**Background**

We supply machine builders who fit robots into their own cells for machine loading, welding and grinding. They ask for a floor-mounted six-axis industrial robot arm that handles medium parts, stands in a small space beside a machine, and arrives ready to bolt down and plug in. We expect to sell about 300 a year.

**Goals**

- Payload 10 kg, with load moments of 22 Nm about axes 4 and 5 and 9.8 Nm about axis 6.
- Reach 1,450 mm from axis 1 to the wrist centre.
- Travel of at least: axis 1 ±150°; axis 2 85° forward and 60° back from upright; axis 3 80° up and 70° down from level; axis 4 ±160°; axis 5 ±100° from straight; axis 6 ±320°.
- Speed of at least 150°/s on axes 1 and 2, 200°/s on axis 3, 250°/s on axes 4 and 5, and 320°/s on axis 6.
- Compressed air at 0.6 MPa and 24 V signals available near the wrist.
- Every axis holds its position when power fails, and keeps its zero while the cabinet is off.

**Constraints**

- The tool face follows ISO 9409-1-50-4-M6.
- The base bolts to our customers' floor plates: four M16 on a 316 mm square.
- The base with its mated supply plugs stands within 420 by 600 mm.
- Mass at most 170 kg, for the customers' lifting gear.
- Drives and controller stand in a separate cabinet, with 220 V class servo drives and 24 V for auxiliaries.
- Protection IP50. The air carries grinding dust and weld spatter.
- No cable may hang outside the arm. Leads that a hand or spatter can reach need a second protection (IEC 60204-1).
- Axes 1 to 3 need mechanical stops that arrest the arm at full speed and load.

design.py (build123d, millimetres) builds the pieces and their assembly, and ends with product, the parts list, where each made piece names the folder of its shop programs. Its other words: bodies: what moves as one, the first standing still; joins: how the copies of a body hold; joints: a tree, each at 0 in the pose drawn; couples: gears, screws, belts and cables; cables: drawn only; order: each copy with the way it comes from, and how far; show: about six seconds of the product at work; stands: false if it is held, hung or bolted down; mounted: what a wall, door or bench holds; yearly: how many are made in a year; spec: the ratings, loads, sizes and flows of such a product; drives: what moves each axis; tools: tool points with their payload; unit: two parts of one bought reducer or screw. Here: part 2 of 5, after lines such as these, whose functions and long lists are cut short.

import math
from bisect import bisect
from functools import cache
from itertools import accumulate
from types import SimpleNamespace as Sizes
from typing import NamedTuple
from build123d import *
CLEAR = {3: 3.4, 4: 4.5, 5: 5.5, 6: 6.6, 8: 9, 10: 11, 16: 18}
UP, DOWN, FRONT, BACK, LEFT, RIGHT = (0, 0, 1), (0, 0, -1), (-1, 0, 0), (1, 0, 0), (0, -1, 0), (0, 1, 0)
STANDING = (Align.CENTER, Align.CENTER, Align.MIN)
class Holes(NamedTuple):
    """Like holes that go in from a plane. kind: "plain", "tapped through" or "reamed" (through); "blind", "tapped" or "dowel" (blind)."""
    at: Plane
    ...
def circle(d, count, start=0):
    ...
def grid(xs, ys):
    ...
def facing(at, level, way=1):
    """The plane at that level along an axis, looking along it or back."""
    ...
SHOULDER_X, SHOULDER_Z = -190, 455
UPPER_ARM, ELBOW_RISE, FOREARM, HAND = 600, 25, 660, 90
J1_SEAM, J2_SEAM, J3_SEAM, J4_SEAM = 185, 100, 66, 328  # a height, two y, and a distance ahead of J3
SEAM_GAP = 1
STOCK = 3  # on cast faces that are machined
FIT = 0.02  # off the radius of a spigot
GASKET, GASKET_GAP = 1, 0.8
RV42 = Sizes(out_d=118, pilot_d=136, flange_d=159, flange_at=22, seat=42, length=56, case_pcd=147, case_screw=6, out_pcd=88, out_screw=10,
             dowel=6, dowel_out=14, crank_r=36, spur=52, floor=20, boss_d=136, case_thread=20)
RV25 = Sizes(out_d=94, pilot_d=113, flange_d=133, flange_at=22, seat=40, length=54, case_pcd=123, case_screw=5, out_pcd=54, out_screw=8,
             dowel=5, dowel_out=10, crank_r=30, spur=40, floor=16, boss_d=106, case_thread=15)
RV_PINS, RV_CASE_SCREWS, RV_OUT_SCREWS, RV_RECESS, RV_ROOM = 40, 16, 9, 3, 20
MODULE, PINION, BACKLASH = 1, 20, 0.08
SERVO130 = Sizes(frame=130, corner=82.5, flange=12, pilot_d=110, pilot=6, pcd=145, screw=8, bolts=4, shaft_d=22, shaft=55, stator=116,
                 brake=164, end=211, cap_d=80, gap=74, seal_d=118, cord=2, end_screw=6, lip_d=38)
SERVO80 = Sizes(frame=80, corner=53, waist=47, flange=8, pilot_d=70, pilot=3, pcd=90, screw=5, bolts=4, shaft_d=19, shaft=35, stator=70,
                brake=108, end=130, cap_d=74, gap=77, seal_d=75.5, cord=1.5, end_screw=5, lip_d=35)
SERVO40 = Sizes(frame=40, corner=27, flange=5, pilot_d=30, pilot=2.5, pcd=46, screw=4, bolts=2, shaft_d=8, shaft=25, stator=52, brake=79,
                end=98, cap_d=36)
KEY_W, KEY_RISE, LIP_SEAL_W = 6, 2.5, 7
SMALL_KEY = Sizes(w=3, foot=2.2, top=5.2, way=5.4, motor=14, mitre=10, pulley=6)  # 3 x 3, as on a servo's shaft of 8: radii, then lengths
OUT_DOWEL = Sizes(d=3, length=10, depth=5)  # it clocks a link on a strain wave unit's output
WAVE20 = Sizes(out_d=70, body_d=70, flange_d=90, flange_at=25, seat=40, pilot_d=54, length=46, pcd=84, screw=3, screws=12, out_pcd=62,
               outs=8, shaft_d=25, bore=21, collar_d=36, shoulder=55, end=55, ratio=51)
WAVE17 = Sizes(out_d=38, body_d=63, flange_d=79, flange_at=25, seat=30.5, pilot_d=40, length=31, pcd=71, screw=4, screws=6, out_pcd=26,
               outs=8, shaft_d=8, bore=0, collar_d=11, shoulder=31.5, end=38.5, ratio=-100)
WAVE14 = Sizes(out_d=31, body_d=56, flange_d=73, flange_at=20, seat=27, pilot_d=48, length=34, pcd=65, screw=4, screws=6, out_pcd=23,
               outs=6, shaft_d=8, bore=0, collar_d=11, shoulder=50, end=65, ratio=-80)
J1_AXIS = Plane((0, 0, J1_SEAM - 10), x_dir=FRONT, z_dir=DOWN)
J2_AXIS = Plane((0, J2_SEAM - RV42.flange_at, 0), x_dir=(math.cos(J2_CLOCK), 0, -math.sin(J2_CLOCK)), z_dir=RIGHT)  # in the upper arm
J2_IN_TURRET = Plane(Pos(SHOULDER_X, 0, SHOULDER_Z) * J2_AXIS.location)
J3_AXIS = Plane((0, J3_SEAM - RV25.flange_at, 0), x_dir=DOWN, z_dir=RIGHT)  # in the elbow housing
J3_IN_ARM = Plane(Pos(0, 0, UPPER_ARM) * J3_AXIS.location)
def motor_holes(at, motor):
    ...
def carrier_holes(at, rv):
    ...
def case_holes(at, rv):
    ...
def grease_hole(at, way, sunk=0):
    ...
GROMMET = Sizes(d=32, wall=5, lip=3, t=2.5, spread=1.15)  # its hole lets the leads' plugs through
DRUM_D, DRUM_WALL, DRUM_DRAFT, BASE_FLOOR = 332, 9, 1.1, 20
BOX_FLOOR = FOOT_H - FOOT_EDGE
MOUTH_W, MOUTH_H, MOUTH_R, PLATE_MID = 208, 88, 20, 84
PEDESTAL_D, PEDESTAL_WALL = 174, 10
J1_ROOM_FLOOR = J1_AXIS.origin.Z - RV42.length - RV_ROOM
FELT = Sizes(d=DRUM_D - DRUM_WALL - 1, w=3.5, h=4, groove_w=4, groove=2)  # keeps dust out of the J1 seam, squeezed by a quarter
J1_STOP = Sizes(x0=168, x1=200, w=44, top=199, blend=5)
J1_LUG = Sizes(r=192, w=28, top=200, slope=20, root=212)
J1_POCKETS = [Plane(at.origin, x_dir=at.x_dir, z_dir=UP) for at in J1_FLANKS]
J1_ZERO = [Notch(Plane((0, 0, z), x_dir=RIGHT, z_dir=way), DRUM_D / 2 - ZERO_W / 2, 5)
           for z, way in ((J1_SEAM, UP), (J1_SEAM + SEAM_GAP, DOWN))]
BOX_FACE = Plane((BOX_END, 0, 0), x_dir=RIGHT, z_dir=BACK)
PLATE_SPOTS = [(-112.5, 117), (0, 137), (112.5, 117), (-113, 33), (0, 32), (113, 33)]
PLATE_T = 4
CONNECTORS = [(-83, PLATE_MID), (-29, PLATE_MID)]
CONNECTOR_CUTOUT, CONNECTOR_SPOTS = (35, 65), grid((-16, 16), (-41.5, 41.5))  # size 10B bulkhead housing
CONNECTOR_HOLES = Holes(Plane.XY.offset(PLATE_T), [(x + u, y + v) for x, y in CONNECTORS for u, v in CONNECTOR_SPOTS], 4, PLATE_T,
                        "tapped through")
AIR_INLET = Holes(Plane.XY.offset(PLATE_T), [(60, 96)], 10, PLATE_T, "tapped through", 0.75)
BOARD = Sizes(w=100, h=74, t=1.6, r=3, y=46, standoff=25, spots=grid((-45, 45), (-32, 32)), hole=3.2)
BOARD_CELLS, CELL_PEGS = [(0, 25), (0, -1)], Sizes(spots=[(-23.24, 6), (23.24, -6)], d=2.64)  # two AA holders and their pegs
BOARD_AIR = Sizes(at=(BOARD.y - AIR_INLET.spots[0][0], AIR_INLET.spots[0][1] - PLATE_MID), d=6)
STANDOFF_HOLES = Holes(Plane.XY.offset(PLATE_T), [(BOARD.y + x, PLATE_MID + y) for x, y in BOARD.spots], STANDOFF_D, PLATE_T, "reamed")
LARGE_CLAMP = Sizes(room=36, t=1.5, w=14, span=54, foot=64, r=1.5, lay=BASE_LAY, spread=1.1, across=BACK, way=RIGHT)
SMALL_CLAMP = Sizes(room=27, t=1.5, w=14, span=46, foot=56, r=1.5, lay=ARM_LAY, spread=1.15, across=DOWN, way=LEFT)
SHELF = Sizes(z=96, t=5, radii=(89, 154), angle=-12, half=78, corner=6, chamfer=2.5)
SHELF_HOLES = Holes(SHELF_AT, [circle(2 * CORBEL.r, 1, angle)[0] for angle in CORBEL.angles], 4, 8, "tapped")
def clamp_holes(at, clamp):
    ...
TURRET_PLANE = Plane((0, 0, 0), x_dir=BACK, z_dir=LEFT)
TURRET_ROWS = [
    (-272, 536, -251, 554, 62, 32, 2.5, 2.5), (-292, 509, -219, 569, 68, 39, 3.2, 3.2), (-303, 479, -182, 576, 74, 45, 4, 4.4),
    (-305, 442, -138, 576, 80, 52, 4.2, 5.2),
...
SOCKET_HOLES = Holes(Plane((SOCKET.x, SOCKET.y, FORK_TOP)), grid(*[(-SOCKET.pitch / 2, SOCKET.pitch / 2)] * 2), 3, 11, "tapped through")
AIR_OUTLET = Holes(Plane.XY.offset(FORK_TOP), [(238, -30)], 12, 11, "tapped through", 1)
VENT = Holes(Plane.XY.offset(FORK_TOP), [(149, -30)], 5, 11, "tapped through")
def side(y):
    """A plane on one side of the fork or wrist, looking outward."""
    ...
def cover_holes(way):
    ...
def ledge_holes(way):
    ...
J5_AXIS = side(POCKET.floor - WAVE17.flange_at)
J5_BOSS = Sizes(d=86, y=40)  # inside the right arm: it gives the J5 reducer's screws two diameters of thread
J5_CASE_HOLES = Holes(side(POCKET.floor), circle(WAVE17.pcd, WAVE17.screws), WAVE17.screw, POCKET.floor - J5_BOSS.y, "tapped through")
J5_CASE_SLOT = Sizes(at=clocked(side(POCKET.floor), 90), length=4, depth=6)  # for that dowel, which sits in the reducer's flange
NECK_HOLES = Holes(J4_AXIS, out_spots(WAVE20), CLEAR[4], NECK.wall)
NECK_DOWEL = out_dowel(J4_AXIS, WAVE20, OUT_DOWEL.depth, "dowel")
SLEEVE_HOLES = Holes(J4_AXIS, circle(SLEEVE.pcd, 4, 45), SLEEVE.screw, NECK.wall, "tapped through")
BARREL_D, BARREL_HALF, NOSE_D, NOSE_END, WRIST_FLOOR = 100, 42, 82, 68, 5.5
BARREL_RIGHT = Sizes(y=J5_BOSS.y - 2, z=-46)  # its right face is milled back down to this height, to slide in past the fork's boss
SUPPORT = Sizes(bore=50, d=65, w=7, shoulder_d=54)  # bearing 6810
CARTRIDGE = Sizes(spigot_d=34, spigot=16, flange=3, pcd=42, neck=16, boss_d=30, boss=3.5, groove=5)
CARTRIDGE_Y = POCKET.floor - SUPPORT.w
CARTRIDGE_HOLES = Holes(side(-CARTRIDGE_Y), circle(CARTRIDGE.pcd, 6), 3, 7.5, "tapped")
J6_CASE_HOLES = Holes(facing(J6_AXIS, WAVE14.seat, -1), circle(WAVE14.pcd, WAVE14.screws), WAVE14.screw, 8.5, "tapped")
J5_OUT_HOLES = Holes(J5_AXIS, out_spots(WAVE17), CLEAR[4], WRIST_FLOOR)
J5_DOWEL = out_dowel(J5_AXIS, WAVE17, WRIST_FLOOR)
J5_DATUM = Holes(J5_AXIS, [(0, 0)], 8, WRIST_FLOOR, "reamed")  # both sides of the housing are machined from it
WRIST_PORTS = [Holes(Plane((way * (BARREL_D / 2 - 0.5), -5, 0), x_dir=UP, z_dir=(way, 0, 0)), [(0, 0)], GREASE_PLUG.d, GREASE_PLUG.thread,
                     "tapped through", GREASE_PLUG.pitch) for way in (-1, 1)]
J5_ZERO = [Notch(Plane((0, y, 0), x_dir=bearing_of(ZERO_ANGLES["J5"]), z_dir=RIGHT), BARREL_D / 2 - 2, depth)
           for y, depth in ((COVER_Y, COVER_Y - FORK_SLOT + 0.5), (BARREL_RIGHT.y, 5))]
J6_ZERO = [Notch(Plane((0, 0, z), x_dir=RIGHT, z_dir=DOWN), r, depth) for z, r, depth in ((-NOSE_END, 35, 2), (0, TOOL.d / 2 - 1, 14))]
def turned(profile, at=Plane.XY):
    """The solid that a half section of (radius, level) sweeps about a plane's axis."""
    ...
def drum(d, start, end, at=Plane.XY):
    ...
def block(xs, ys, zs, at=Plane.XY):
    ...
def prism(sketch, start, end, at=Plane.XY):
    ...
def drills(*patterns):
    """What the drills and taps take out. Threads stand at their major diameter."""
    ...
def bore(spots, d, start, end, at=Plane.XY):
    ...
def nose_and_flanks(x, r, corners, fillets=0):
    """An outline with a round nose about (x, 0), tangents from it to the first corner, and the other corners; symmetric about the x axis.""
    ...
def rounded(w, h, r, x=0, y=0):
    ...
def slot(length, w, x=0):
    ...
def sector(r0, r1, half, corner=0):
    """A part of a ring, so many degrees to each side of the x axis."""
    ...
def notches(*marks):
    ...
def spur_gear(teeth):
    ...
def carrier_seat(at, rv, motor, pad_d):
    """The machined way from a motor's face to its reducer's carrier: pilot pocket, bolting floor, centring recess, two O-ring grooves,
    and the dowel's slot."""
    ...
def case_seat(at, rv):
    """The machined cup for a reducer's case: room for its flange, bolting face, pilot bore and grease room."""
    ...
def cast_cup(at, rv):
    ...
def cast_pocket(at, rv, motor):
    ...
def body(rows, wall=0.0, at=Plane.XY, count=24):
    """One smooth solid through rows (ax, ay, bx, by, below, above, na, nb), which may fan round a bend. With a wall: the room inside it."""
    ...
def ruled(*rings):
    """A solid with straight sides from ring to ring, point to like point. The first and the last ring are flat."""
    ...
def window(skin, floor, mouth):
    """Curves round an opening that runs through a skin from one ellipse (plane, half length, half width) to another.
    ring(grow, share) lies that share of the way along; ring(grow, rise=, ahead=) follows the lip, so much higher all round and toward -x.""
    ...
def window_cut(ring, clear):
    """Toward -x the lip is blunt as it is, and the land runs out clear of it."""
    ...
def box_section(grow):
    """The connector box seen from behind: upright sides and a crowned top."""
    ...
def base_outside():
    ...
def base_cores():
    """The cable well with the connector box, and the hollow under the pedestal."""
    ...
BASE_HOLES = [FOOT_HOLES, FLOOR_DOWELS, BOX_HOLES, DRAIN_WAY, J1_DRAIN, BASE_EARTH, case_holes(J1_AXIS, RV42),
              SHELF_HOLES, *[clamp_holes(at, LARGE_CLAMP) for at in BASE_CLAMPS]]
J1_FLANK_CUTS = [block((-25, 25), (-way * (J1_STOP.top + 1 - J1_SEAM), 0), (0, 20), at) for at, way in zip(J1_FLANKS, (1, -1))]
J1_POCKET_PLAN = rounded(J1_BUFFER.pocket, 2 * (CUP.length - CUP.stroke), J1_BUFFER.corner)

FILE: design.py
def make_felt_ring(w=FELT.w):
    r, z = FELT.d / 2, J1_SEAM - FELT.groove
    return turned([(r - w / 2, z), (r + w / 2, z), (r + w / 2, z + FELT.h), (r - w / 2, z + FELT.h)])


def make_base():
    seat, pilot, floor = J1_AXIS.origin.Z - RV42.seat, RV42.pilot_d / 2, J1_ROOM_FLOOR
    with BuildPart() as base:
        add(base_outside())
        add(list(base_cores()), mode=Mode.SUBTRACT)
        # machined: underside, rim and the box's end; the reducer's seat; the felt's groove, the stop's flanks and pockets, zero notch, holes
        add([drum(600, -STOCK - 1, 0), drum(2 * J1_STOP.x0, J1_SEAM, J1_STOP.top + 1),
             block((-140, 140), (BOX_FLOOR - 1, 160), (0, STOCK + 1), BOX_FACE)], mode=Mode.SUBTRACT)
        add(turned([(0, seat + STOCK + 1), (PEDESTAL_D / 2 + 1, seat + STOCK + 1), (PEDESTAL_D / 2 + 1, seat), (pilot + 1, seat),
                    (pilot, seat - 1), (pilot, floor), (0, floor)]), mode=Mode.SUBTRACT)
        add([s for at in J1_POCKETS for s in prism(J1_POCKET_PLAN, 0, J1_STOP.top + 1 - J1_SEAM, at)], mode=Mode.SUBTRACT)
        add([make_felt_ring(FELT.groove_w), *J1_FLANK_CUTS, *notches(J1_ZERO[0]), *drills(*BASE_HOLES)], mode=Mode.SUBTRACT)
    return base.part


# ---- Turret
def tail_plan(inset):
    return nose_and_flanks(TAIL_X, TAIL_R - inset, [(x, y - inset) for x, y in TAIL_ROOT[::-1]])


def tail_cover_plan(inset=0):
    c = TAIL_COVER
    return nose_and_flanks(c.x, c.r - inset, [(c.front + inset, c.half - 1.6 * inset)], c.corner + inset / 4)


def window_rim(grow, depth):
    """The side window's outline, grown all round, on a plane that lies so deep under the turret's slanted left face."""
    half = [Vector(*p) for p in SIDE_WINDOW]
    points = half + [Vector(p.X, -p.Y) for p in half[-2:0:-1]]
    outward = [(points[k - 1] - points[(k + 1) % len(points)]).normalized() for k in range(len(points))]
    points = [p + Vector(n.Y, -n.X) * grow for p, n in zip(points, outward)]
    level = lambda p: -J2_AXIS.origin.Y - SIDE_FACE.y - p.X * math.tan(math.radians(SIDE_FACE.slant)) + depth
    return J2_IN_TURRET * Wire([Edge.make_spline([Vector(p.X, p.Y, level(p)) for p in points], periodic=True,
                                                 parameters=list(range(len(points) + 1)))])


def skirt(wall):
    return Solid.make_loft([Wire.make_circle(r - wall, Plane((x, 0, z))) for x, z, r in SKIRT])


def motor_boss(at, rv, motor):
    pad, boss = MOTOR_PAD_D / 2, rv.boss_d / 2
    return turned([(0, -motor.gap - STOCK), (pad, -motor.gap - STOCK), (pad, -motor.gap + MOTOR_PAD_T),
                   (boss, -motor.gap + MOTOR_PAD_T + 10), (boss, RV_RECESS + STOCK), (0, RV_RECESS + STOCK)], at)


SHOULDER = Plane((SHOULDER_X, 0, SHOULDER_Z), x_dir=BACK, z_dir=RIGHT)


@cache
def turret_skin():
    return body(TURRET_ROWS, at=TURRET_PLANE, count=28)


@cache
def turret_outside():
    under = J1_SEAM + SEAM_GAP - STOCK
    with BuildPart() as tail:
        add(prism(tail_plan(0), RIM_TOP - 2, TAIL_TOP))
        add(turned([(DRUM_D / 2 - 3, under), (300, under), (300, TAIL_FLOOR), (DRUM_D / 2 - 3, TAIL_FLOOR)]), mode=Mode.SUBTRACT)
        split(bisect_by=TAIL_FACE, keep=Keep.BOTTOM)
    with BuildPart() as lug:
        add(prism(rounded(60, J1_LUG.w, 3, 30 - J1_LUG.r), J1_SEAM + SEAM_GAP, J1_LUG.root))
        split(bisect_by=Plane(Pos(-J1_LUG.r, 0, J1_LUG.top) * Rot(0, -J1_LUG.slope, 0)), keep=Keep.BOTTOM)
    with BuildPart() as fittings:
        add([drum(DRUM_D, under, RIM_TOP), skirt(0), tail.part, drum(RV42.boss_d, 0, RV_RECESS + STOCK, J1_AXIS),
             drum(RV42.boss_d, -12, 0, J1_AXIS)])
        add(lug.part)
        add([Rot(0, 0, a) * s for a in RIM_BOSS.angles
             for s in prism(rounded(30, RIM_BOSS.w, 3, RIM_BOSS.r - 15), under + 1, RIM_BOSS.top)])
    with BuildPart() as hub:
        add(turned([(0, 20), (SHOULDER_D / 2 + 1.6, 20), (SHOULDER_D / 2, J2_SEAM + STOCK), (0, J2_SEAM + STOCK)], SHOULDER))
        with BuildSketch(SHOULDER.offset(J2_SEAM - 2)):
            with Locations((0, SHOULDER_Z - J2_STOP_BOSS.top - STOCK + 15)):
                RectangleRounded(J2_STOP_BOSS.w, 30, 5)
        extrude(amount=J2_STOP.y0 - J2_SEAM, taper=-1.2)
    with BuildPart() as turret:
        add(turret_skin())
        add([fittings.part, hub.part])
        with BuildSketch(*[holes.at for holes in SIDE_PAD_HOLES]):
            with Locations(*grid(SIDE_PADS.xs, (0,))):
                SlotOverall(SIDE_PADS.h, SIDE_PADS.w, rotation=90)
        extrude(amount=-45, taper=-2)
        fillet(turret.edges(Select.NEW), 2)
    return turret.part


@cache
def turret_core():
    f, entry = SIDE_FACE, SHOULDER_GROMMET
    with BuildPart() as tail:
        add(prism(tail_plan(TAIL_WALL) & (Pos(160, 0) * rounded(180, 300, 1)), TURRET_FLOOR, TAIL_TOP))
        split(bisect_by=TAIL_FACE.offset(-TAIL_COVER_T - 12), keep=Keep.BOTTOM)
        add(prism(tail_cover_plan(TAIL_COVER.land), -TAIL_COVER_T - 14, 2, TAIL_FACE))
    rear = window(turret_skin(), *[(Plane.XY.offset(z), REAR_WINDOW_D / 2, REAR_WINDOW_D / 2) for z in REAR_WINDOW_Z])
    collar = ruled(rear(COLLAR + 1, 1), *[rear(grow, rise=-23, ahead=-14) for grow in (COLLAR + 1, -6)], rear(-70, 0.5))
    with BuildPart() as core:
        add(body(TURRET_ROWS, TURRET_WALL, TURRET_PLANE, 28))
        add(skirt(TURRET_WALL + 4))
        # metal that stays: the floor, a collar round each window, the shoulder's web
        add(drum(400, J1_SEAM - 20, TURRET_FLOOR), mode=Mode.SUBTRACT)
        add(collar, mode=Mode.SUBTRACT)
        add(Solid.make_loft([window_rim(COLLAR, f.collar), window_rim(COLLAR + 6, -6)], True), mode=Mode.SUBTRACT)
        add([drum(SHOULDER_D + 14, SHOULDER_WEB[0], 150, SHOULDER), drum(J2_CABLE.boss_d, 0, SHOULDER_WEB[1] - J2_CABLE.y + 5, entry)],
            mode=Mode.SUBTRACT)
        # the room in the tail, and the bosses for both motors
        add(tail.part)
        add([motor_boss(J1_AXIS, RV42, SERVO130), motor_boss(J2_IN_TURRET, RV42, SERVO130)], mode=Mode.SUBTRACT)
        # openings: both windows, the cable well round J2 with its way through the web, the motors' pockets
        add(window_cut(rear, 18))
        add(Solid.make_loft([window_rim(0, f.collar + 8), window_rim(0, f.depth), window_rim(f.bevel, 0),
                             window_rim(f.bevel + 2, -14)], True))
        boss = J2_AXIS.origin.Y + RV_RECESS + STOCK
        well = turned([(RV42.boss_d / 2, SHOULDER_WEB[1] + 12), (MOTOR_PAD_D / 2 + 1, SHOULDER_WEB[1]), (SHOULDER_WELL_D / 2, SHOULDER_WEB[1]),
                       (SHOULDER_WELL_D / 2, J2_SEAM + STOCK + 2), (0, J2_SEAM + STOCK + 2), (0, boss), (RV42.boss_d / 2, boss)], SHOULDER)
        room, hole, through = J2_CABLE.room_d / 2, GROMMET.d / 2, SHOULDER_WEB[1] - J2_CABLE.y + 14
        way = turned([(0, -22), (room, -22), (room, 0), (hole, 0), (hole, GROMMET.wall), (room, GROMMET.wall), (room, through),
                      (0, through)], entry)
        add([well, way, drum(J1_PLUG_ROOM.d, 0, J1_PLUG_ROOM.length, Plane(PLUGS[0] * Plane.YZ.location))])
        add([drum(PORT_D, -27, 0, port.at) for port in (J1_PORT, J2_PORT)], mode=Mode.SUBTRACT)  # the stems of the grease holes
        add([cast_pocket(J1_AXIS, RV42, SERVO130), cast_pocket(J2_IN_TURRET, RV42, SERVO130)])
    return core.part


def joint_holes(at, rv, motor):
    return [motor_holes(at, motor), carrier_holes(at, rv)]


J2_STOP_RELIEF = rounded(J2_STOP_BOSS.w + 10, 80, 9, 0, J2_STOP.y0 + 36)
J2_STOP_SLOT = rounded(J2_STOP.w + J2_STOP_BOSS.play, 80, J2_STOP.r - 0.5, 0, J2_STOP.y0 + 39.5)
TURRET_HOLES = [*joint_holes(J1_AXIS, RV42, SERVO130), *joint_holes(J2_IN_TURRET, RV42, SERVO130), GUIDE_HOLES, TAIL_HOLES, TAIL_PLUG,
                J1_PORT, J2_PORT, *SIDE_PAD_HOLES, *RIM_HOLES, J2_STOP_HOLE]


def make_turret():
    under = J1_SEAM + SEAM_GAP
    with BuildPart() as turret:
        add(turret_outside())
        add(turret_core(), mode=Mode.SUBTRACT)
        # machined: underside, hub face, seats of tail cover and stop; both joints; zero notches and holes
        add([turned([(TURRET_BOSS_D / 2, under - 20), (220, under - 20), (220, under), (TURRET_BOSS_D / 2, under)]),
             drum(SHOULDER_D + 20, J2_SEAM, J2_SEAM + STOCK + 1, SHOULDER),
             block((0, 140), (-110, 110), (-TAIL_COVER_T, 1), TAIL_FACE), *prism(J2_STOP_SLOT, 0, 16, J2_STOP_SEAT),
             *prism(J2_STOP_RELIEF, J2_STOP_BOSS.top - J2_STOP.z, 16, J2_STOP_SEAT)], mode=Mode.SUBTRACT)
        add([carrier_seat(J1_AXIS, RV42, SERVO130, MOTOR_PAD_D), carrier_seat(J2_IN_TURRET, RV42, SERVO130, MOTOR_PAD_D),
             drum(GUIDE.d, -GUIDE.above, 1, GUIDE_AT), *notches(J1_ZERO[1], J2_ZERO[0]), *drills(*TURRET_HOLES)], mode=Mode.SUBTRACT)
    return turret.part


# ---- Upper arm, about J2
def curved_slot(r, w, start, end):
    with BuildSketch(mode=Mode.PRIVATE) as shape:
        SlotArc(Edge.make_circle(r, start_angle=start, end_angle=end), w)
    return shape.sketch


def passage(way, side):
    """A curved cable slot round a reducer, on the beam's side of it."""
    return curved_slot(way.r, way.w, 90 * side - way.half, 90 * side + way.half)


J3_FACE = Plane((0, J3_SEAM + SEAM_GAP, UPPER_ARM), x_dir=BACK, z_dir=LEFT)
J3_BUFFER_TURN = J3_GROOVE.buffer - math.degrees(J3_GROOVE.w / 2 / J3_GROOVE.r)  # from a buffer's face to the centre of its round end
J3_GROOVE_ENDS = J3_BUFFER_FACES[1] - J3_BUFFER_TURN, J3_BUFFER_FACES[0] + J3_BUFFER_TURN
J2_FLANK_PLANS = [rounded(14, 30, J2_LUGS.corner, -7, 15 * way) for way in (1, -1)]


ARM_HUBS = [Plane((0, 0, z), x_dir=BACK, z_dir=RIGHT) for z in (0, UPPER_ARM)]


def j2_lug(at, way):
    lug, face = J2_LUGS, J2_SEAM + SEAM_GAP
    corners = [(-lug.stock, lug.root), (-lug.stock, lug.back[0][1]), *lug.back]
    with BuildSketch(mode=Mode.PRIVATE) as plan:
        Polygon(*[(x, way * (z - lug.flank_r)) for x, z in corners][::-way], align=None)
        fillet([v for v in plan.vertices() if v.X > 0 and way * v.Y > 0], 12)
    return prism(plan.sketch, face - lug.y1, face - lug.y0, at)[0]


@cache
def upper_arm_outside():
    lugs = [j2_lug(at, way) for at, way in zip(J2_FLANKS, (1, -1))]
    boss = turned([(0, 85), (HUB_BOSS.d / 2 + 14, 85), (HUB_BOSS.d / 2, HUB_BOSS.r), (0, HUB_BOSS.r)],
                  Plane((0, HUB_BOSS.y, 0), x_dir=RIGHT, z_dir=Plane.XY.rotated((0, HUB_BOSS.angle, 0)).z_dir))
    with BuildPart() as arm:
        add(body(ARM_ROWS, at=ARM_PLANE, count=34))
        add([*lugs, boss, *[drum(SERVICE.d + 1, -30, 1, seat) for seat in SERVICE_SEATS],
             *[drum(GREASE_BOSS_D, level - 24, level, at) for at, _, level in ARM_GREASE]])
    return arm.part


def cup_wall(at, rv, slot, plug):
    """The metal round a reducer's cup: the hub's face, the ring for its screws, the cup itself and the stem of its grease way."""
    flange, cup, floor, stem = rv.flange_d / 2 + 1, rv.pilot_d / 2 + CUP_WALL - 1, rv.length + RV_ROOM + CUP_WALL, GREASE_BOSS_D / 2 - 2
    face, beyond = rv.flange_at + HUB_FACE_T, SHOULDER_D / 2 + 22
    return turned([(0, 0), (beyond, 0), (beyond, face), (slot.r, face), (slot.r, rv.seat + 6), (flange, rv.seat + 13),
                   (flange, rv.seat + 22), (cup, rv.seat + 28), (cup, floor - 5),
                   (cup - 5, floor), (stem + 6, floor), (stem, floor + 6), (stem, plug + 10), (0, plug + 10)], at)


@cache
def upper_arm_core():
    hatch = [(0, -22), (SERVICE.hole / 2, -22), (SERVICE.hole / 2, 0), (SERVICE.d / 2 + 2, 0), (SERVICE.d / 2 + 4, 8), (0, 8)]
    with BuildPart() as core:
        add(body(ARM_ROWS, ARM_WALL, ARM_PLANE, 34))
        add([*[drum(SERVICE.d + 8, -SERVICE.rim, 10, seat) for seat in SERVICE_SEATS],  # rims of the hatches
             *[s for at in ARM_CLAMPS
               for s in prism(rounded(SMALL_CLAMP.foot + 4, SMALL_CLAMP.w + 6, 4), -24, 0, at)],  # pads for the cable clamps
             *prism(rounded(24, 16, 4, *ARM_EARTH.spots[0]), -24, 0, ARM_EARTH.at),
             *[block(*end) for end in ARM_SOLID_ENDS],
             *prism(curved_slot(J3_GROOVE.r + 2, 2 * J3_GROOVE.w, J3_GROOVE_ENDS[0], J3_GROOVE_ENDS[1] - 2), -J3_GROOVE.depth - 5, 0,
                    J3_FACE),  # the floor of J3's stop groove
             *[cup_wall(at, rv, slot, plug) for (at, rv, plug), slot in zip(ARM_GREASE, (J2_PASSAGE, J3_PASSAGE))]], mode=Mode.SUBTRACT)
        add([*[turned(hatch, seat) for seat in SERVICE_SEATS],
             *prism(passage(J2_PASSAGE, -1), J2_SEAM - 5, J2_SEAM + J2_PASSAGE.deep, ARM_HUBS[0]),
             *prism(passage(J3_PASSAGE, 1), J3_SEAM - 5, J3_SEAM + J3_PASSAGE.deep, ARM_HUBS[1])])
    return core.part


ARM_GREASE_HOLES = [grease_hole(facing(at, level), level - rv.length - RV_ROOM + 1) for at, rv, level in ARM_GREASE]
ARM_HOLES = [case_holes(J2_AXIS, RV42), case_holes(J3_IN_ARM, RV25), *SERVICE_HOLES, *[clamp_holes(at, SMALL_CLAMP) for at in ARM_CLAMPS],
             ARM_EARTH, *ARM_GREASE_HOLES, *J2_BUFFER_HOLES]


def make_upper_arm():
    with BuildPart() as arm:
        add(upper_arm_outside())
        add([upper_arm_core(), cast_cup(J2_AXIS, RV42), cast_cup(J3_IN_ARM, RV25)], mode=Mode.SUBTRACT)
        # machined: both hub faces, the reducers' seats and holes; the lugs' flanks, J3's stop groove and the zero notches
        add([drum(270, seam - 5, seam + SEAM_GAP, hub) for seam, hub in zip((J2_SEAM, J3_SEAM), ARM_HUBS)], mode=Mode.SUBTRACT)
        add([case_seat(J2_AXIS, RV42), case_seat(J3_IN_ARM, RV25), *drills(*ARM_HOLES)], mode=Mode.SUBTRACT)
        add([*[s for plan, at in zip(J2_FLANK_PLANS, J2_FLANKS) for s in prism(plan, J2_SEAM - J2_LUGS.y1 - 1, 1, at)],
             *prism(curved_slot(J3_GROOVE.r, J3_GROOVE.w, *J3_GROOVE_ENDS), -J3_GROOVE.depth, 1, J3_FACE),
             *prism(curved_slot(J3_GROOVE.r - 2, J3_GROOVE.w, J3_BUFFER_FACES[1] + 4, J3_BUFFER_FACES[0] - 4), -J3_GROOVE.depth, 1, J3_FACE),
             *notches(J2_ZERO[1], J3_ZERO[0])], mode=Mode.SUBTRACT)
    return arm.part


# ---- Elbow housing, about J3
ELBOW_HUB = Plane((0, 0, 0), x_dir=BACK, z_dir=RIGHT)


def recess_wall():
    """The back of the bowl that the J3 motor stands in."""
    return Solid.make_loft([Wire([Edge.make_ellipse(a + RECESS_WALL, b + RECESS_WALL, Plane((x, y + up, z), x_dir=BACK, z_dir=RIGHT))])
                            for (y, x, z, a, b), up in zip(RECESS, (RECESS_WALL, 0))], True)


def hatch_notch(grow, floor):
    half = HATCH.length / 2 + 0.5 + grow
    return block((-half, half), (-54, 54), (floor, 24), HATCH_SEAT)


def crescent_plan():
    """The cable opening in the bowl's floor, ahead of the motor and over it; seen from the left."""
    c = CRESCENT
    with BuildSketch(mode=Mode.PRIVATE) as shape:
        with BuildLine():
            ThreePointArc(*c.outer[:3])
            ThreePointArc(*c.outer[2:])
            Polyline(c.outer[-1], *c.inner, c.outer[0])
        make_face()
        fillet([v for v in shape.vertices() if math.dist((v.X, v.Y), c.inner[1]) < 0.01], c.corner)
    return shape.sketch


BOWL_FLOOR = Plane((0, RECESS[0][0], 0), x_dir=BACK, z_dir=LEFT)


@cache
def elbow_skin():
    return body(ELBOW_ROWS, at=ELBOW_PLANE)


@cache
def elbow_outside():
    with BuildPart() as elbow:
        add(elbow_skin())
        add(drum(140, STOCK, 30, J4_MOUTH), mode=Mode.SUBTRACT)
        with BuildSketch(TOP_PAD_HOLES.at):
            with Locations(*grid(TOP_PADS.xs, (0,))):
                SlotOverall(TOP_PADS.length, TOP_PADS.w, rotation=90)
        extrude(amount=-24, taper=-6)
        fillet(elbow.edges(Select.NEW), 3)
    return elbow.part

@cache
def elbow_core():
    floor, boss, top = RECESS[0][0], RV25.boss_d / 2, RV_RECESS + STOCK
    hub = turned([(0, -SERVO80.gap + 5), (J3_PAD / 2 - 0.5, -SERVO80.gap + 5), (J3_PAD / 2 + 1, -RV25.floor - 16), (boss, -RV25.floor - 6),
                  (boss, top), (0, top)], J3_AXIS)
    pad = prism(rounded(J3_PAD, J3_PAD, 6), J3_AXIS.origin.Y - SERVO80.gap - STOCK, floor + 3, ELBOW_HUB)
    bowl = window(elbow_skin(), *[(Plane((x, y, z), x_dir=BACK, z_dir=LEFT), a, b) for y, x, z, a, b in RECESS])
    reach, r, back = -GLAND.x - J3_PAD / 2, GLAND_HOLE.d / 2, GLAND.y - floor - RECESS_WALL - 0.5
    gland_boss = prism(Pos(GLAND.x + reach / 2, GLAND.z) * slot(GLAND.boss_d + reach, GLAND.boss_d), -1, floor - GLAND.y + STOCK, BOWL_FLOOR)
    bell = turned([(0, back), (r + GLAND.bell, back), (r, -GLAND_HOLE.depth), (0, -GLAND_HOLE.depth)], GLAND_HOLE.at)
    s, b = J3_STOP, J3_STOP_BOSS
    stop_boss = [*prism(sector(boss - 8, 110, b.half), b.y0 - s.y0, -1, J3_STOP_SEAT),
                 *prism(sector(s.foot[0] + 1, 110, b.half), -1, b.y1 - s.y0, J3_STOP_SEAT)]
    with BuildPart() as core:
        add(body(ELBOW_ROWS, ELBOW_WALL, ELBOW_PLANE))
        # metal that stays: the motor's bowl, the mouth's ring, the hub's rib, the backing of the top pads, the cross wall, the hatch's rim,
        # the stop's boss
        add(recess_wall(), mode=Mode.SUBTRACT)
        add([drum(130, -CARRIER.ring, 30, J4_MOUTH), block(*ELBOW_RIB),
             *[block((x - 9, x + 9), (-27, 27), (TOP_PADS.z - 14, TOP_PADS.z)) for x in TOP_PADS.xs]], mode=Mode.SUBTRACT)
        add([drum(220, 0, GROMMET.wall, ELBOW_GROMMET), hatch_notch(6, -HATCH.rim)], mode=Mode.SUBTRACT)
        add(stop_boss, mode=Mode.SUBTRACT)
        # openings: the bowl, the mouth, the J3 face, the cable ways beside the motor and through the cross wall, the hatch
        add([window_cut(bowl, 5), drum(CARRIER.spigot_d - 2 * STOCK, -CARRIER.ring - 2, STOCK + 2, J4_MOUTH),
             drum(ELBOW_WELL_D + 2, J3_SEAM + 0.2, J3_SEAM + STOCK + 2, ELBOW_HUB),
             *prism(crescent_plan(), -RECESS_WALL - 1, 1, BOWL_FLOOR), drum(GROMMET.d, -1, GROMMET.wall + 1, ELBOW_GROMMET),
             *prism(curved_slot(BOWL_RELIEF.r, BOWL_RELIEF.w, *BOWL_RELIEF.angles), -BOWL_RELIEF.depth, 1, BOWL_FLOOR),
             hatch_notch(-2, STOCK), *prism(rounded(*HATCH.opening), -HATCH.rim - 1, STOCK + 1, HATCH_SEAT)])
        add([hub, *pad, drum(PORT_D, -14, 0, J3_PORT.at), *gland_boss], mode=Mode.SUBTRACT)
        add([cast_pocket(J3_AXIS, RV25, SERVO80), bell])
    return core.part


BOWL_HOLES = Holes(BOWL_FLOOR, [BOWL_HOLE.at], BOWL_HOLE.d, BOWL_HOLE.depth, "blind")
ELBOW_HOLES = [BOWL_HOLES, *joint_holes(J3_AXIS, RV25, SERVO80), MOUTH_HOLES, MOUTH_DOWEL, TOP_PAD_HOLES, HATCH_HOLES, J3_STOP_HOLES, J3_PORT,
               GLAND_HOLE]


def j3_stop_pocket():
    """It is open toward the axis."""
    r0, r1, half = J3_STOP.foot
    return sector(r0 - 5, r1 + 0.1, half + 0.03, J3_STOP.corner - 0.2)


def make_elbow_housing():
    r = CARRIER.spigot_d / 2
    with BuildPart() as elbow:
        add(elbow_outside())
        add(elbow_core(), mode=Mode.SUBTRACT)
        # machined: the J3 face, the hatch's seat, the mouth, the joint, the gland's face, holes, the stop's pocket and the zero notches
        add([block((-120, 100), (J3_SEAM, 80), (-100, 100)), hatch_notch(0, 0),
             turned([(0, 5), (70, 5), (70, 0), (r + 0.5, 0), (r, -0.5), (r, -CARRIER.ring - 1), (0, -CARRIER.ring - 1)], J4_MOUTH)],
            mode=Mode.SUBTRACT)
        add([carrier_seat(J3_AXIS, RV25, SERVO80, J3_PAD_D), drum(GLAND.boss_d + 1, 0, STOCK + 1, GLAND_HOLE.at), *drills(*ELBOW_HOLES)],
            mode=Mode.SUBTRACT)
        add([*prism(j3_stop_pocket(), 0, J3_SEAM - J3_STOP.y0 + 1, J3_STOP_SEAT), *notches(J3_ZERO[1], J4_ZERO[0])], mode=Mode.SUBTRACT)
    return elbow.part


# ---- Fork and its covers, about the wrist centre
@cache
def fork_skin():
    return body(FORK_ROWS, count=40)


def pocket_plan(inset=0):
    p = POCKET
    return nose_and_flanks(0, p.r - inset, [(p.end - inset / 2.5, p.r - inset)], p.corner)


def ledge_plan():
    return rounded(POCKET.end - POCKET.step, 2 * POCKET.r, POCKET.corner, (POCKET.end + POCKET.step) / 2)


@cache
def fork_outside():
    (ox, oy), (vx, vy) = AIR_OUTLET.spots[0], VENT.spots[0]
    with BuildPart() as fork:
        add(fork_skin())
        with BuildSketch(Plane.XY.offset(FORK_TOP + 2)):
            add(rounded(SOCKET.w + 2, SOCKET.w + 2, 4, SOCKET.x, SOCKET.y))
            with Locations((ox, oy)):
                Circle(17)
            with Locations((vx, vy)):
                Circle(6)
        extrude(amount=-15, taper=-8)
    return fork.part


@cache
def fork_core():
    """The motor box with its two windows and its hatch, the slot for the wrist, and the two flanks where the covers go."""
    x0, x1, half = POCKET.window
    with BuildPart() as core:
        add(body([(x, w, x, -w, *rest) for x, w, _, _, *rest in FORK_ROWS[:7]], FORK_WALL, count=14))
        # metal that stays: both end walls, the neck's pad, the backing of the top fittings, the hatch's rim, the cheeks
        add([block((0, CROTCH_X + FORK_WALL), (-90, 90), (-70, 70)), block((J4_AXIS.origin.X - NECK.wall, 350), (-90, 90), (-70, 70)),
             drum(NECK.pad_d, -NECK.wall - STOCK, 0, J4_AXIS),
             block((168, 254), (-44, 10), (FORK_TOP - AIR_OUTLET.depth, 70)), drum(SERVICE.d + 12, -SERVICE.rim, 30, FORK_HATCH),
             *[block((0, COVER_END + 3), (way * POCKET.wall, way * 90), (-70, 70)) for way in (1, -1)]], mode=Mode.SUBTRACT)
        add([*prism(rounded(x1 - x0, 2 * half, 4, (x0 + x1) / 2), -COVER_Y - 5, COVER_Y + 5, ELBOW_HUB),
             drum(SERVICE.hole, -SERVICE.rim - 2, 20, FORK_HATCH), drum(CROTCH_HOLE_D, CROTCH_X - 2, CROTCH_X + FORK_WALL + 0.5, Plane.YZ),
             *prism(rounded(140, 2 * FORK_SLOT, 3, CROTCH_X - 70), -65, 65),
             *[block((-60, COVER_END - STOCK), (way * (COVER_Y + STOCK), way * 80), (-65, 65)) for way in (1, -1)]])
        add(turned([(0, J5_BOSS.y), (J5_BOSS.d / 2, J5_BOSS.y), (J5_BOSS.d / 2 + 3, FORK_SLOT + 1), (0, FORK_SLOT + 1)], ELBOW_HUB),
            mode=Mode.SUBTRACT)
    return core.part


def neck_core():
    return drum(NECK.inner_d - 2 * STOCK, RV_RECESS + STOCK, NECK_X - J4_AXIS.origin.X + STOCK + 2, J4_AXIS)


FORK_TOP_PLAN = rounded(130, 66, 10, 200, -19)
J5_CASE_SLOT_PLAN = slot(J5_CASE_SLOT.length, OUT_DOWEL.d + 2 * FIT, WAVE17.pcd / 2)
FORK_HOLES = [NECK_HOLES, NECK_DOWEL, SLEEVE_HOLES, J5_CASE_HOLES, SOCKET_HOLES, AIR_OUTLET, VENT, FORK_HATCH_HOLES,
              *[holes(way) for holes in (cover_holes, ledge_holes) for way in (1, -1)]]


def make_fork():
    end, out = NECK_X - J4_AXIS.origin.X, WAVE20.out_d / 2
    with BuildPart() as fork:
        add(fork_outside())
        add([fork_core(), neck_core()], mode=Mode.SUBTRACT)
        # machined: flanks, top pads and neck; belt pockets and ledges; the J5 seats, bored in line; the hatch's seat, zero notches and holes
        add([*[block((-60, COVER_END), (way * COVER_Y, way * 80), (-65, 65)) for way in (1, -1)], *prism(FORK_TOP_PLAN, FORK_TOP, 70),
             turned([(0, end + 5), (70, end + 5), (70, end), (NECK.d / 2, end), (NECK.d / 2, end - NECK.depth),
                     (NECK.inner_d / 2, end - NECK.depth), (NECK.inner_d / 2, RV_RECESS), (out + 0.5, RV_RECESS),
                     (out, RV_RECESS - 0.5), (out, 0), (NECK.bore / 2, 0), (NECK.bore / 2, -NECK.wall),
                     (NECK.faced_d / 2, -NECK.wall), (NECK.faced_d / 2, -NECK.wall - STOCK - 1), (0, -NECK.wall - STOCK - 1)],
                    J4_AXIS)], mode=Mode.SUBTRACT)
        add([s for way in (1, -1) for plan, y in ((pocket_plan(), POCKET.floor), (ledge_plan(), POCKET.ledge))
             for s in prism(plan, 0, 20, side(way * y))], mode=Mode.SUBTRACT)
        add([*[turned([(0, 1), (d / 2 + 0.5, 1), (d / 2 + 0.5, 0), (d / 2, -0.5), (d / 2, -11), (0, -11)], side(way * POCKET.floor))
               for way, d in ((1, WAVE17.body_d), (-1, SUPPORT.d))],
             drum(SOCKET.d, -12, 1, SOCKET_HOLES.at), drum(SERVICE.d + 1, 0, 20, FORK_HATCH), *notches(J4_ZERO[1], J5_ZERO[0]),
             *prism(J5_CASE_SLOT_PLAN, -J5_CASE_SLOT.depth, 1, J5_CASE_SLOT.at), *drills(*FORK_HOLES)], mode=Mode.SUBTRACT)
    return fork.part


COVER_SINK_D = 6


def side_cover_outside(stock=0):
    """The right flank of the fork's skin."""
    return fork_skin() & block((-60, COVER_END - 0.5 + stock), (COVER_Y + GASKET_GAP - stock, 90), (-70, 70))


def side_cover_core():
    """The hollow over the belt."""
    return Solid.make_loft([side(y) * pocket_plan(inset).wire()
                            for y, inset in ((50, 2.2), (COVER_SEAT - 2, 2.7), (COVER_ROOF - 2.5, 11), (COVER_ROOF, 22))], True)


def belt_way_plan():
    return slot(J6_CENTRES + MOTOR_PLATE.travel / 2 + BELT_WAY.w, BELT_WAY.w, (J6_CENTRES + MOTOR_PLATE.travel / 2) / 2)


def make_side_cover():
    with BuildPart() as cover:
        add(side_cover_outside())
        add(side_cover_core(), mode=Mode.SUBTRACT)
        add([*prism(belt_way_plan(), COVER_Y, BELT_WAY.roof, ELBOW_HUB), drum(2 * POCKET.r, COVER_Y, BELT_WAY.heads, ELBOW_HUB)],
            mode=Mode.SUBTRACT)
        add([*bore(COVER_SPOTS, CLEAR[3], -10, 0.1, side(COVER_SEAT)), *bore(COVER_SPOTS, COVER_SINK_D, 0, 20, side(COVER_SEAT))],
            mode=Mode.SUBTRACT)
    return cover.part


# ---- Wrist housing, about the wrist centre
@cache
def wrist_outside():
    with BuildPart() as wrist:
        add(drum(BARREL_D, -CARTRIDGE_Y - 2, BARREL_RIGHT.y + 2, ELBOW_HUB))
        add(turned([(0, 0), (NOSE_D / 2, 0), (NOSE_D / 2, -NOSE_END + 6), (NOSE_D / 2 - 2, -NOSE_END), (NOSE_D / 2 - 2, -NOSE_END - 2),
                    (0, -NOSE_END - 2)]))
    return wrist.part


WRIST_ROOM = Sizes(d=76, left=28, throat=38)


@cache
def wrist_cores():
    right = J5_AXIS.origin.Y - WRIST_FLOOR - 2
    with BuildPart() as room:
        with Locations(ELBOW_HUB.offset(-WRIST_ROOM.left)):
            Cylinder(WRIST_ROOM.d / 2, WRIST_ROOM.left + right, align=STANDING)
        fillet(room.edges().filter_by(GeomType.CIRCLE), 8)
        add([drum(CARTRIDGE.spigot_d - 6, -CARTRIDGE_Y - 4, 0, ELBOW_HUB), drum(WRIST_ROOM.throat - 4, -NOSE_END - 4, 0),
             drum(WAVE14.flange_d - 7, -NOSE_END - 4, J6_CASE_HOLES.at.origin.Z - 2)])
    return room.part, drum(WAVE17.body_d - 3, J5_AXIS.origin.Y + 4, BARREL_HALF + 4, ELBOW_HUB)


def make_wrist_housing():
    seat, out, y = J6_CASE_HOLES.at.origin.Z, WAVE17.out_d / 2, J5_AXIS.origin.Y
    spigot, pilot = CARTRIDGE.spigot_d / 2, WAVE14.pilot_d / 2
    with BuildPart() as wrist:
        add(wrist_outside())
        add(list(wrist_cores()), mode=Mode.SUBTRACT)
        # machined: the right side for the J5 reducer, the left for the bearing housing, the nose for the J6 reducer
        add(block((-60, 60), (BARREL_RIGHT.y, 50), (BARREL_RIGHT.z, 60)), mode=Mode.SUBTRACT)
        add(turned([(0, 50), (WAVE17.body_d / 2 + 1, 50), (WAVE17.body_d / 2 + 1, y + 2),
                    (out + 0.5, y + 2), (out, y + 1.5), (out, y), (0, y)], ELBOW_HUB), mode=Mode.SUBTRACT)
        add(turned([(0, y - WRIST_FLOOR), (spigot, y - WRIST_FLOOR), (spigot, -CARTRIDGE_Y + 0.5), (spigot + 0.5, -CARTRIDGE_Y),
                    (SUPPORT.shoulder_d / 2, -CARTRIDGE_Y), (SUPPORT.shoulder_d / 2, -BARREL_HALF),
                    (60, -BARREL_HALF), (60, -50), (0, -50)], ELBOW_HUB), mode=Mode.SUBTRACT)
        add(turned([(0, -NOSE_END - 5), (50, -NOSE_END - 5), (50, -NOSE_END), (WAVE14.flange_d / 2 + 0.5, -NOSE_END),
                    (WAVE14.flange_d / 2 + 0.5, seat), (pilot + 0.5, seat), (pilot, seat + 0.5), (pilot, seat + 8),
                    (0, seat + 8)]), mode=Mode.SUBTRACT)
        add([*drills(J5_OUT_HOLES, J5_DOWEL, J5_DATUM, CARTRIDGE_HOLES, J6_CASE_HOLES, *WRIST_PORTS), *notches(J5_ZERO[1], J6_ZERO[0])],
            mode=Mode.SUBTRACT)
    return wrist.part


# ---- Sheet pieces
def sheet(sketch, thickness, *holes):
    """A flat blank with round holes, given as (spots, diameter)."""
    with BuildPart() as plate:
        with BuildSketch():
            add(sketch)
            for spots, d in holes:
                with Locations(*spots):
                    Circle(d / 2, mode=Mode.SUBTRACT)
        extrude(amount=thickness)
    return plate.part


def connector_plate_plan():
    with BuildSketch() as plan:
        add(box_section(-0.5))
        with Locations(*CONNECTORS):
            RectangleRounded(*CONNECTOR_CUTOUT, 2, mode=Mode.SUBTRACT)
    return plan.sketch


def make_connector_plate():
    return sheet(connector_plate_plan(), PLATE_T, (PLATE_SPOTS, CLEAR[4]),
                 *[(h.spots, h.d) for h in (CONNECTOR_HOLES, AIR_INLET, STANDOFF_HOLES)])


def make_connector_gasket():
    return sheet(box_section(-0.5) - rounded(MOUTH_W + 2, MOUTH_H + 2, MOUTH_R, 0, PLATE_MID), GASKET, (PLATE_SPOTS, CLEAR[4]))


COUNTERSINK_D = 9


def make_tail_cover():
    with BuildPart() as cover:
        add(sheet(tail_cover_plan(), TAIL_COVER_T))
        with Locations(*[(x, y, TAIL_COVER_T) for x, y in TAIL_HOLES.spots]):
            CounterSinkHole(CLEAR[4] / 2, COUNTERSINK_D / 2, counter_sink_angle=90)
    return cover.part


def make_service_cover():
    return sheet(Face(Wire.make_circle(SERVICE.d / 2)), SERVICE.t, (SERVICE_HOLES[0].spots, CLEAR[4]))


def make_service_gasket():
    return sheet(Face(Wire.make_circle(SERVICE.d / 2)), GASKET, (SERVICE_HOLES[0].spots, CLEAR[4]), ([(0, 0)], SERVICE.hole))


def make_hatch_cover():
    return sheet(rounded(HATCH.length, HATCH.w, HATCH.r), HATCH.t, (HATCH_HOLES.spots, CLEAR[4]))


def make_hatch_gasket():
    return sheet(rounded(HATCH.length, HATCH.w, HATCH.r) - rounded(*HATCH.opening), GASKET, (HATCH_HOLES.spots, CLEAR[4]))


def make_side_gasket():
    outer = nose_and_flanks(0, 47.2, [(60, 49.5), (100, 51), (COVER_END - 1, 51)], 2)
    return sheet(outer - pocket_plan(), GASKET, (COVER_SPOTS, CLEAR[3]))


def make_bowl_seal():
    return sheet(crescent_plan(), CRESCENT.foam)


def make_bolting_ring():
    b = BOLTING_RING
    return sheet(Face(Wire.make_circle(b.d / 2)), b.t, ([(0, 0)], b.bore), (carrier_holes(J3_AXIS, RV25).spots, CLEAR[RV25.out_screw]))


def make_j3_buffer():
    """A curved slug, whose round heel fills one end of the stop's groove; its face lies along x"""
    g, b = J3_GROOVE, J3_BUFFER
    with BuildSketch(mode=Mode.PRIVATE) as plan:
        add(curved_slot(g.r, b.w, -g.buffer, J3_BUFFER_TURN))
        with Locations(*circle(2 * g.r, 1, J3_BUFFER_TURN)):
            Circle((g.w - b.play) / 2)
        split(bisect_by=Plane.XZ, keep=Keep.BOTTOM)
    return sheet(plan.sketch, b.t)


def shelf_plan():
    return sector(*SHELF.radii, SHELF.half, SHELF.corner)


def make_cable_shelf():
    """The upper run of J1's hairpin slides on it, over its chamfered edge"""
    with BuildPart() as shelf:
        extrude(shelf_plan(), SHELF.t, dir=UP)
        chamfer(shelf.edges().group_by(Axis.Z)[-1], SHELF.chamfer)
        add(bore(SHELF_HOLES.spots, CLEAR[4], 0, SHELF.t), mode=Mode.SUBTRACT)
    return shelf.part


def make_clamp(c):
    """A hat section that holds the harness down"""
    w, h = c.room / 2, c.room
    with BuildPart() as clamp:
        with BuildSketch(Plane.XZ) as section:
            half = [(w, h), (w, 0), (c.foot / 2, 0), (c.foot / 2, c.t), (w + c.t, c.t), (w + c.t, h + c.t)]
            Polygon(*half, *[(-x, z) for x, z in half[::-1]], align=None)
            for corners, r in (([(w, h), (w + c.t, c.t)], c.r), ([(w, 0), (w + c.t, h + c.t)], c.r + c.t)):
                fillet([v for v in section.vertices() if any(math.dist((abs(v.X), v.Y), p) < 0.01 for p in corners)], r)
        extrude(amount=c.w / 2, both=True)
        with Locations(*grid((-c.span / 2, c.span / 2), (0,))):
            Hole(CLEAR[4] / 2)
    return clamp.part


def make_large_clamp():
    return make_clamp(LARGE_CLAMP)


def make_small_clamp():
    return make_clamp(SMALL_CLAMP)


def motor_taps(y=0, start=-45):
    return Holes(Plane.XY.offset(MOTOR_PLATE.t), [(u, y + v) for u, v in circle(SERVO40.pcd, 2, start)], SERVO40.screw, MOTOR_PLATE.t,
                 "tapped through")


MOTOR_PILOT_D = SERVO40.pilot_d + 0.2


def make_motor_plate():  # the slots set the belt's tension
    with BuildSketch() as plan:
        RectangleRounded(MOTOR_PLATE.w, MOTOR_PLATE.h, 4)
        with Locations(*MOTOR_PLATE.spots):
            SlotCenterToCenter(MOTOR_PLATE.travel, CLEAR[4], mode=Mode.SUBTRACT)
    return sheet(plan.sketch, MOTOR_PLATE.t, ([(0, 0)], MOTOR_PILOT_D), (motor_taps().spots, SERVO40.screw))


J4_MOTOR_TAPS = motor_taps(-J4_CENTRES, 45)
J4_PLATE = [(37, 15), (37, -24), (20, -45), (20, -51.6)]  # its right half, from the J4 axis


def make_j4_motor_plate():
    with BuildSketch() as plan:
        Polygon(*J4_PLATE[::-1], *[(-x, y) for x, y in J4_PLATE], align=None)
        fillet(plan.vertices(), 4)
        with Locations((0, 10)):
            SlotCenterToCenter(20, SLEEVE.d + 4, rotation=90, mode=Mode.SUBTRACT)
        with Locations(*POST.spots):
            SlotCenterToCenter(MOTOR_PLATE.travel - 1, CLEAR[4], rotation=90, mode=Mode.SUBTRACT)
    return sheet(plan.sketch, MOTOR_PLATE.t, ([(0, -J4_CENTRES)], MOTOR_PILOT_D), (J4_MOTOR_TAPS.spots, SERVO40.screw))


def make_encoder_board():
    return sheet(rounded(BOARD.w, BOARD.h, BOARD.r), BOARD.t, (BOARD.spots, BOARD.hole), ([BOARD_AIR.at], BOARD_AIR.d),
                 ([(x + u, y + v) for x, y in BOARD_CELLS for u, v in CELL_PEGS.spots], CELL_PEGS.d))


# ---- Turned pieces: the outside and the bore as (radius, level), both rising
def lathe_work(outside, inside=None, *holes):
    inside = inside or [(0, outside[0][1]), (0, outside[-1][1])]
    with BuildPart() as piece:
        with BuildSketch(Plane.XZ):
            Polygon(*outside, *inside[::-1], align=None)
        revolve(axis=Axis.Z)
        if holes:
            add(drills(*holes), mode=Mode.SUBTRACT)
    return piece.part


def plain_bore(d, start, end, lead=0.3):
    return [(d / 2 + lead, start), (d / 2, start + lead), (d / 2, end - lead), (d / 2 + lead, end)]


def cross_hole(level, r, d, bore_d):
    return Holes(Plane((r, 0, level), x_dir=RIGHT, z_dir=BACK), [(0, 0)], d, r - bore_d / 2 + 0.5, "tapped through")


def input_gear(rv, motor):
    """Sleeve on the motor's shaft, stem through the reducer, and pinion, along the joint's axis"""
    g = Sizes(tip=motor.shaft - motor.gap, teeth=(rv.length - 1, rv.length + 11), sleeve_d=motor.shaft_d + 11, stem_d=17,
              hole=CLEAR[motor.end_screw])
    g.start, g.tip_d = g.tip - 1.4 * motor.shaft_d, MODULE * (PINION + 2)
    g.start = round(g.start)
    r, (t0, t1) = g.sleeve_d / 2, g.teeth
    g.outside = [(r - 1, g.start), (r, g.start + 1), (r, g.tip + 5), (g.stem_d / 2, g.tip + 5 + r - g.stem_d / 2), (g.stem_d / 2, t0),
                 (g.tip_d / 2, t0), (g.tip_d / 2, t1 - 0.5), (g.tip_d / 2 - 0.5, t1)]
    g.inside = [(motor.shaft_d / 2 + 0.5, g.start), (motor.shaft_d / 2, g.start + 0.5), (motor.shaft_d / 2, g.tip), (g.hole / 2, g.tip),
                (g.hole / 2, t1)]
    g.key_to, g.key_end, g.relief = motor.shaft_d / 2 + KEY_RISE + 0.3, g.tip - 4.5, 7
    return g


def make_input_gear(rv, motor):
    g = input_gear(rv, motor)
    with BuildPart() as gear:
        add(lathe_work(g.outside, g.inside))
        extrude(Pos(0, 0, g.teeth[0]) * (Face(Wire.make_circle(g.tip_d)) - spur_gear(PINION)), 13, dir=UP, mode=Mode.SUBTRACT)
        add(block((0, g.key_to), (-KEY_W / 2, KEY_W / 2), (g.start, g.key_end)), mode=Mode.SUBTRACT)
        # the keyway runs out into a cross hole
        add(drum(g.relief, 0, g.sleeve_d, Plane((0, 0, g.key_end), x_dir=RIGHT, z_dir=BACK)), mode=Mode.SUBTRACT)
    return gear.part


def make_large_input_gear():
    return make_input_gear(RV42, SERVO130)


def make_small_input_gear():
    return make_input_gear(RV25, SERVO80)


GUIDE_OUTSIDE = [(GUIDE.d / 2 - 1, -GUIDE.above), (GUIDE.d / 2 - 0.05, 1 - GUIDE.above), (GUIDE.d / 2 - 0.05, 0), (GUIDE.flange_d / 2, 0),
                 (GUIDE.flange_d / 2, GUIDE.flange),
                 (GUIDE.d / 2, GUIDE.flange), (GUIDE.d / 2, GUIDE.below - 0.5), (GUIDE.d / 2 - 0.5, GUIDE.below)]
GUIDE_INSIDE = [*plain_bore(GUIDE.bore, -GUIDE.above, 0, 1.5)[:2], (GUIDE.bore / 2, GUIDE.below - GUIDE.socket),
                (GUIDE.socket_d / 2, GUIDE.below - GUIDE.socket), *plain_bore(GUIDE.socket_d, 0, GUIDE.below, 1)[2:]]  # the guard spring is wound in
GUIDE_FLANGE_HOLES = Holes(Plane.XY.offset(GUIDE.flange), GUIDE_HOLES.spots, CLEAR[GUIDE.screw], GUIDE.flange)


def make_guide_tube():
    return lathe_work(GUIDE_OUTSIDE, GUIDE_INSIDE, GUIDE_FLANGE_HOLES)


SLEEVE_START = -SLEEVE.flange - SLEEVE.head
SLEEVE_OUTSIDE = [(SLEEVE.head_d / 2 - 0.5, SLEEVE_START), (SLEEVE.head_d / 2, SLEEVE_START + 0.5), (SLEEVE.head_d / 2, -SLEEVE.flange),
                  (SLEEVE.flange_d / 2, -SLEEVE.flange), (SLEEVE.flange_d / 2, 0), (SLEEVE.spigot_d / 2 - 0.05, 0),
                  (SLEEVE.spigot_d / 2 - 0.05, SLEEVE.spigot - 1), (SLEEVE.spigot_d / 2 - 1, SLEEVE.spigot), (SLEEVE.d / 2 - 0.05, SLEEVE.spigot),
                  (SLEEVE.d / 2 - 0.05, SLEEVE.length - 0.3), (SLEEVE.d / 2 - 0.35, SLEEVE.length)]
SLEEVE_INSIDE = [*plain_bore(SLEEVE.seat, SLEEVE_START, SLEEVE_START + SLEEVE_BUSH.length + 1.5, 0.5)[:3], (SLEEVE.bore / 2, -SLEEVE.flange),
                 *plain_bore(SLEEVE.bore, 0, SLEEVE.length, 0.5)[2:]]
SLEEVE_FLANGE_HOLES = Holes(facing(Plane.XY, -SLEEVE.flange, -1), SLEEVE_HOLES.spots, CLEAR[SLEEVE.screw], SLEEVE.flange)


def make_cable_sleeve():
    return lathe_work(SLEEVE_OUTSIDE, SLEEVE_INSIDE, SLEEVE_FLANGE_HOLES)


CARRIER_END = CARRIER.t + CARRIER.spigot
CARRIER_OUTSIDE = [(CARRIER.d / 2 - 0.3, 0), (CARRIER.d / 2, 0.3), (CARRIER.d / 2, CARRIER.t), (CARRIER.spigot_d / 2 - FIT, CARRIER.t),
                   (CARRIER.spigot_d / 2 - FIT, CARRIER_END - 0.5), (CARRIER.spigot_d / 2 - 0.5, CARRIER_END)]
CARRIER_INSIDE = plain_bore(WAVE20.pilot_d, 0, CARRIER_END, 0.5)
CARRIER_FRONT = facing(Plane.XY, 0, -1)
CARRIER_HOLES = [Holes(CARRIER_FRONT, MOUTH_HOLES.spots, CLEAR[4], CARRIER.t),
                 Holes(CARRIER_FRONT, circle(WAVE20.pcd, WAVE20.screws), WAVE20.screw, 8, "tapped"),
                 Holes(Plane.XY.offset(CARRIER_END), POST.spots, 4, CARRIER_END, "tapped through"),
                 Holes(CARRIER_FRONT, MOUTH_DOWEL.spots, OUT_DOWEL.d, CARRIER.t, "reamed")]

def make_j4_carrier():
    return lathe_work(CARRIER_OUTSIDE, CARRIER_INSIDE, *CARRIER_HOLES)


POST_OUTSIDE = [(POST.d / 2 - 0.3, 0), (POST.d / 2, 0.3), (POST.d / 2, POST.length - 0.3), (POST.d / 2 - 0.3, POST.length)]


def make_motor_post():
    return lathe_work(POST_OUTSIDE, [(CLEAR[4] / 2, 0), (CLEAR[4] / 2, POST.length)])


def pulley_r(teeth):
    return round(teeth * BELT_PITCH / math.tau - PITCH_LINE, 2)


def groove_r(teeth):
    return pulley_r(teeth) - GROOVE_DEPTH + GROOVE_D / 2


# Pulleys: the teeth stand on z = 0. Only the motors' pulleys have two flanges, so that each belt slides on over its mate
RIM = Sizes(d=22, t=1, bore=14, press=0.03)
MOTOR_HUB = Sizes(d=19, length=7.5, flange=1.3)  # keyed; a set screw on the key keeps it in place
WRIST_HUB = Sizes(nose_d=12, length=2, flange_d=27, flange=1.5, seat=5.5)  # keyed, and drawn against its shoulder by an end screw
END_WASHER = Sizes(d=12, bore=3.2, t=1)
J4_PLATE_LEVEL = WAVE20.seat + CARRIER_END + POST.length  # along J4, from its reducer's output face
J4_BELT_LEVEL = J4_PLATE_LEVEL + MOTOR_PLATE.t - BELT_LEVEL - TEETH_W
J4_HUB = Sizes(d=40, bore=22, seat=WAVE20.end - J4_BELT_LEVEL, skirt=2.5, pcd=29.5, thread=7)  # centred on the input's collar, and screwed to it
J4_PULLEY_HOLES = Holes(Plane.XY.offset(TEETH_W), circle(J4_HUB.pcd, 4, 45), CLEAR[3], TEETH_W - J4_HUB.seat)
PULLEY_SCREW = cross_hole(-(MOTOR_HUB.length + MOTOR_HUB.flange) / 2, MOTOR_HUB.d / 2, 3, SERVO40.shaft_d)


def teeth_land(teeth):
    return [(pulley_r(teeth), 0), (pulley_r(teeth), TEETH_W)]


PULLEYS = {
    MOTOR_TEETH: Sizes(outside=[(MOTOR_HUB.d / 2 - 0.3, -MOTOR_HUB.length), (MOTOR_HUB.d / 2, 0.3 - MOTOR_HUB.length),
                                (MOTOR_HUB.d / 2, -MOTOR_HUB.flange), (RIM.d / 2, -MOTOR_HUB.flange), (RIM.d / 2, 0),
                                *teeth_land(MOTOR_TEETH), (RIM.bore / 2 + RIM.press, TEETH_W),
                                (RIM.bore / 2 + RIM.press, TEETH_W + RIM.t - 0.2), (RIM.bore / 2 - 0.2, TEETH_W + RIM.t)],
                       inside=plain_bore(SERVO40.shaft_d, -MOTOR_HUB.length, TEETH_W + RIM.t), holes=[PULLEY_SCREW], keyed=True),
    WRIST_TEETH: Sizes(outside=[(WRIST_HUB.nose_d / 2, -WRIST_HUB.length), (WRIST_HUB.nose_d / 2, -WRIST_HUB.flange),
                                (WRIST_HUB.flange_d / 2, -WRIST_HUB.flange), (WRIST_HUB.flange_d / 2, 0), *teeth_land(WRIST_TEETH)],
                       inside=[*plain_bore(WAVE17.shaft_d, -WRIST_HUB.length, WRIST_HUB.seat, 0.3)[:2], (WAVE17.shaft_d / 2, WRIST_HUB.seat),
                               (END_WASHER.d / 2 + 0.25, WRIST_HUB.seat), (END_WASHER.d / 2 + 0.25, TEETH_W)], holes=[], keyed=True),
    J4_TEETH: Sizes(outside=[(J4_HUB.d / 2, J4_HUB.seat - J4_HUB.skirt), (J4_HUB.d / 2, J4_HUB.seat + 3), (pulley_r(J4_TEETH), J4_HUB.seat + 4),
                             (pulley_r(J4_TEETH), TEETH_W)],
                    inside=[*plain_bore(WAVE20.collar_d, J4_HUB.seat - J4_HUB.skirt, 0, 0.5)[:2], (WAVE20.collar_d / 2, J4_HUB.seat),
                            (J4_HUB.bore / 2, J4_HUB.seat), (J4_HUB.bore / 2, TEETH_W)], holes=[J4_PULLEY_HOLES], keyed=False)}


def keyway(start, end):
    return block((0, SMALL_KEY.way), (-SMALL_KEY.w / 2, SMALL_KEY.w / 2), (start, end))


def key_at(level):
    """On a shaft along z, looking out along x."""
    return Plane((SMALL_KEY.foot, 0, level), x_dir=UP, z_dir=BACK)


def make_key(length, w=SMALL_KEY.w):
    return prism(slot(length, w), 0, SMALL_KEY.top - SMALL_KEY.foot)[0]


def make_pulley(teeth):
    p = PULLEYS[teeth]
    with BuildPart() as pulley:
        add(lathe_work(p.outside, p.inside, *p.holes))
        with BuildSketch():
            with PolarLocations(groove_r(teeth) + GROOVE_D / 2, teeth, 180 / teeth):
                SlotCenterToCenter(GROOVE_D, GROOVE_D)
        extrude(amount=TEETH_W, mode=Mode.SUBTRACT)
        if p.keyed:
            add(keyway(p.outside[0][1], p.outside[-1][1]), mode=Mode.SUBTRACT)
    return pulley.part


def make_motor_pulley():
    return make_pulley(MOTOR_TEETH)


def make_j4_pulley():
    return make_pulley(J4_TEETH)


def make_wrist_pulley():
    return make_pulley(WRIST_TEETH)


def make_pulley_rim():
    return lathe_work([(RIM.d / 2, 0), (RIM.d / 2, RIM.t)], [(RIM.bore / 2, 0), (RIM.bore / 2, RIM.t)])


# The cross shaft's bearings are pressed against its collar, one from each end, while their outer rings slide into the housing.
# The lip seal runs on that collar, which a cone leads into it
CARTRIDGE_END = SUPPORT.w + CARTRIDGE.flange
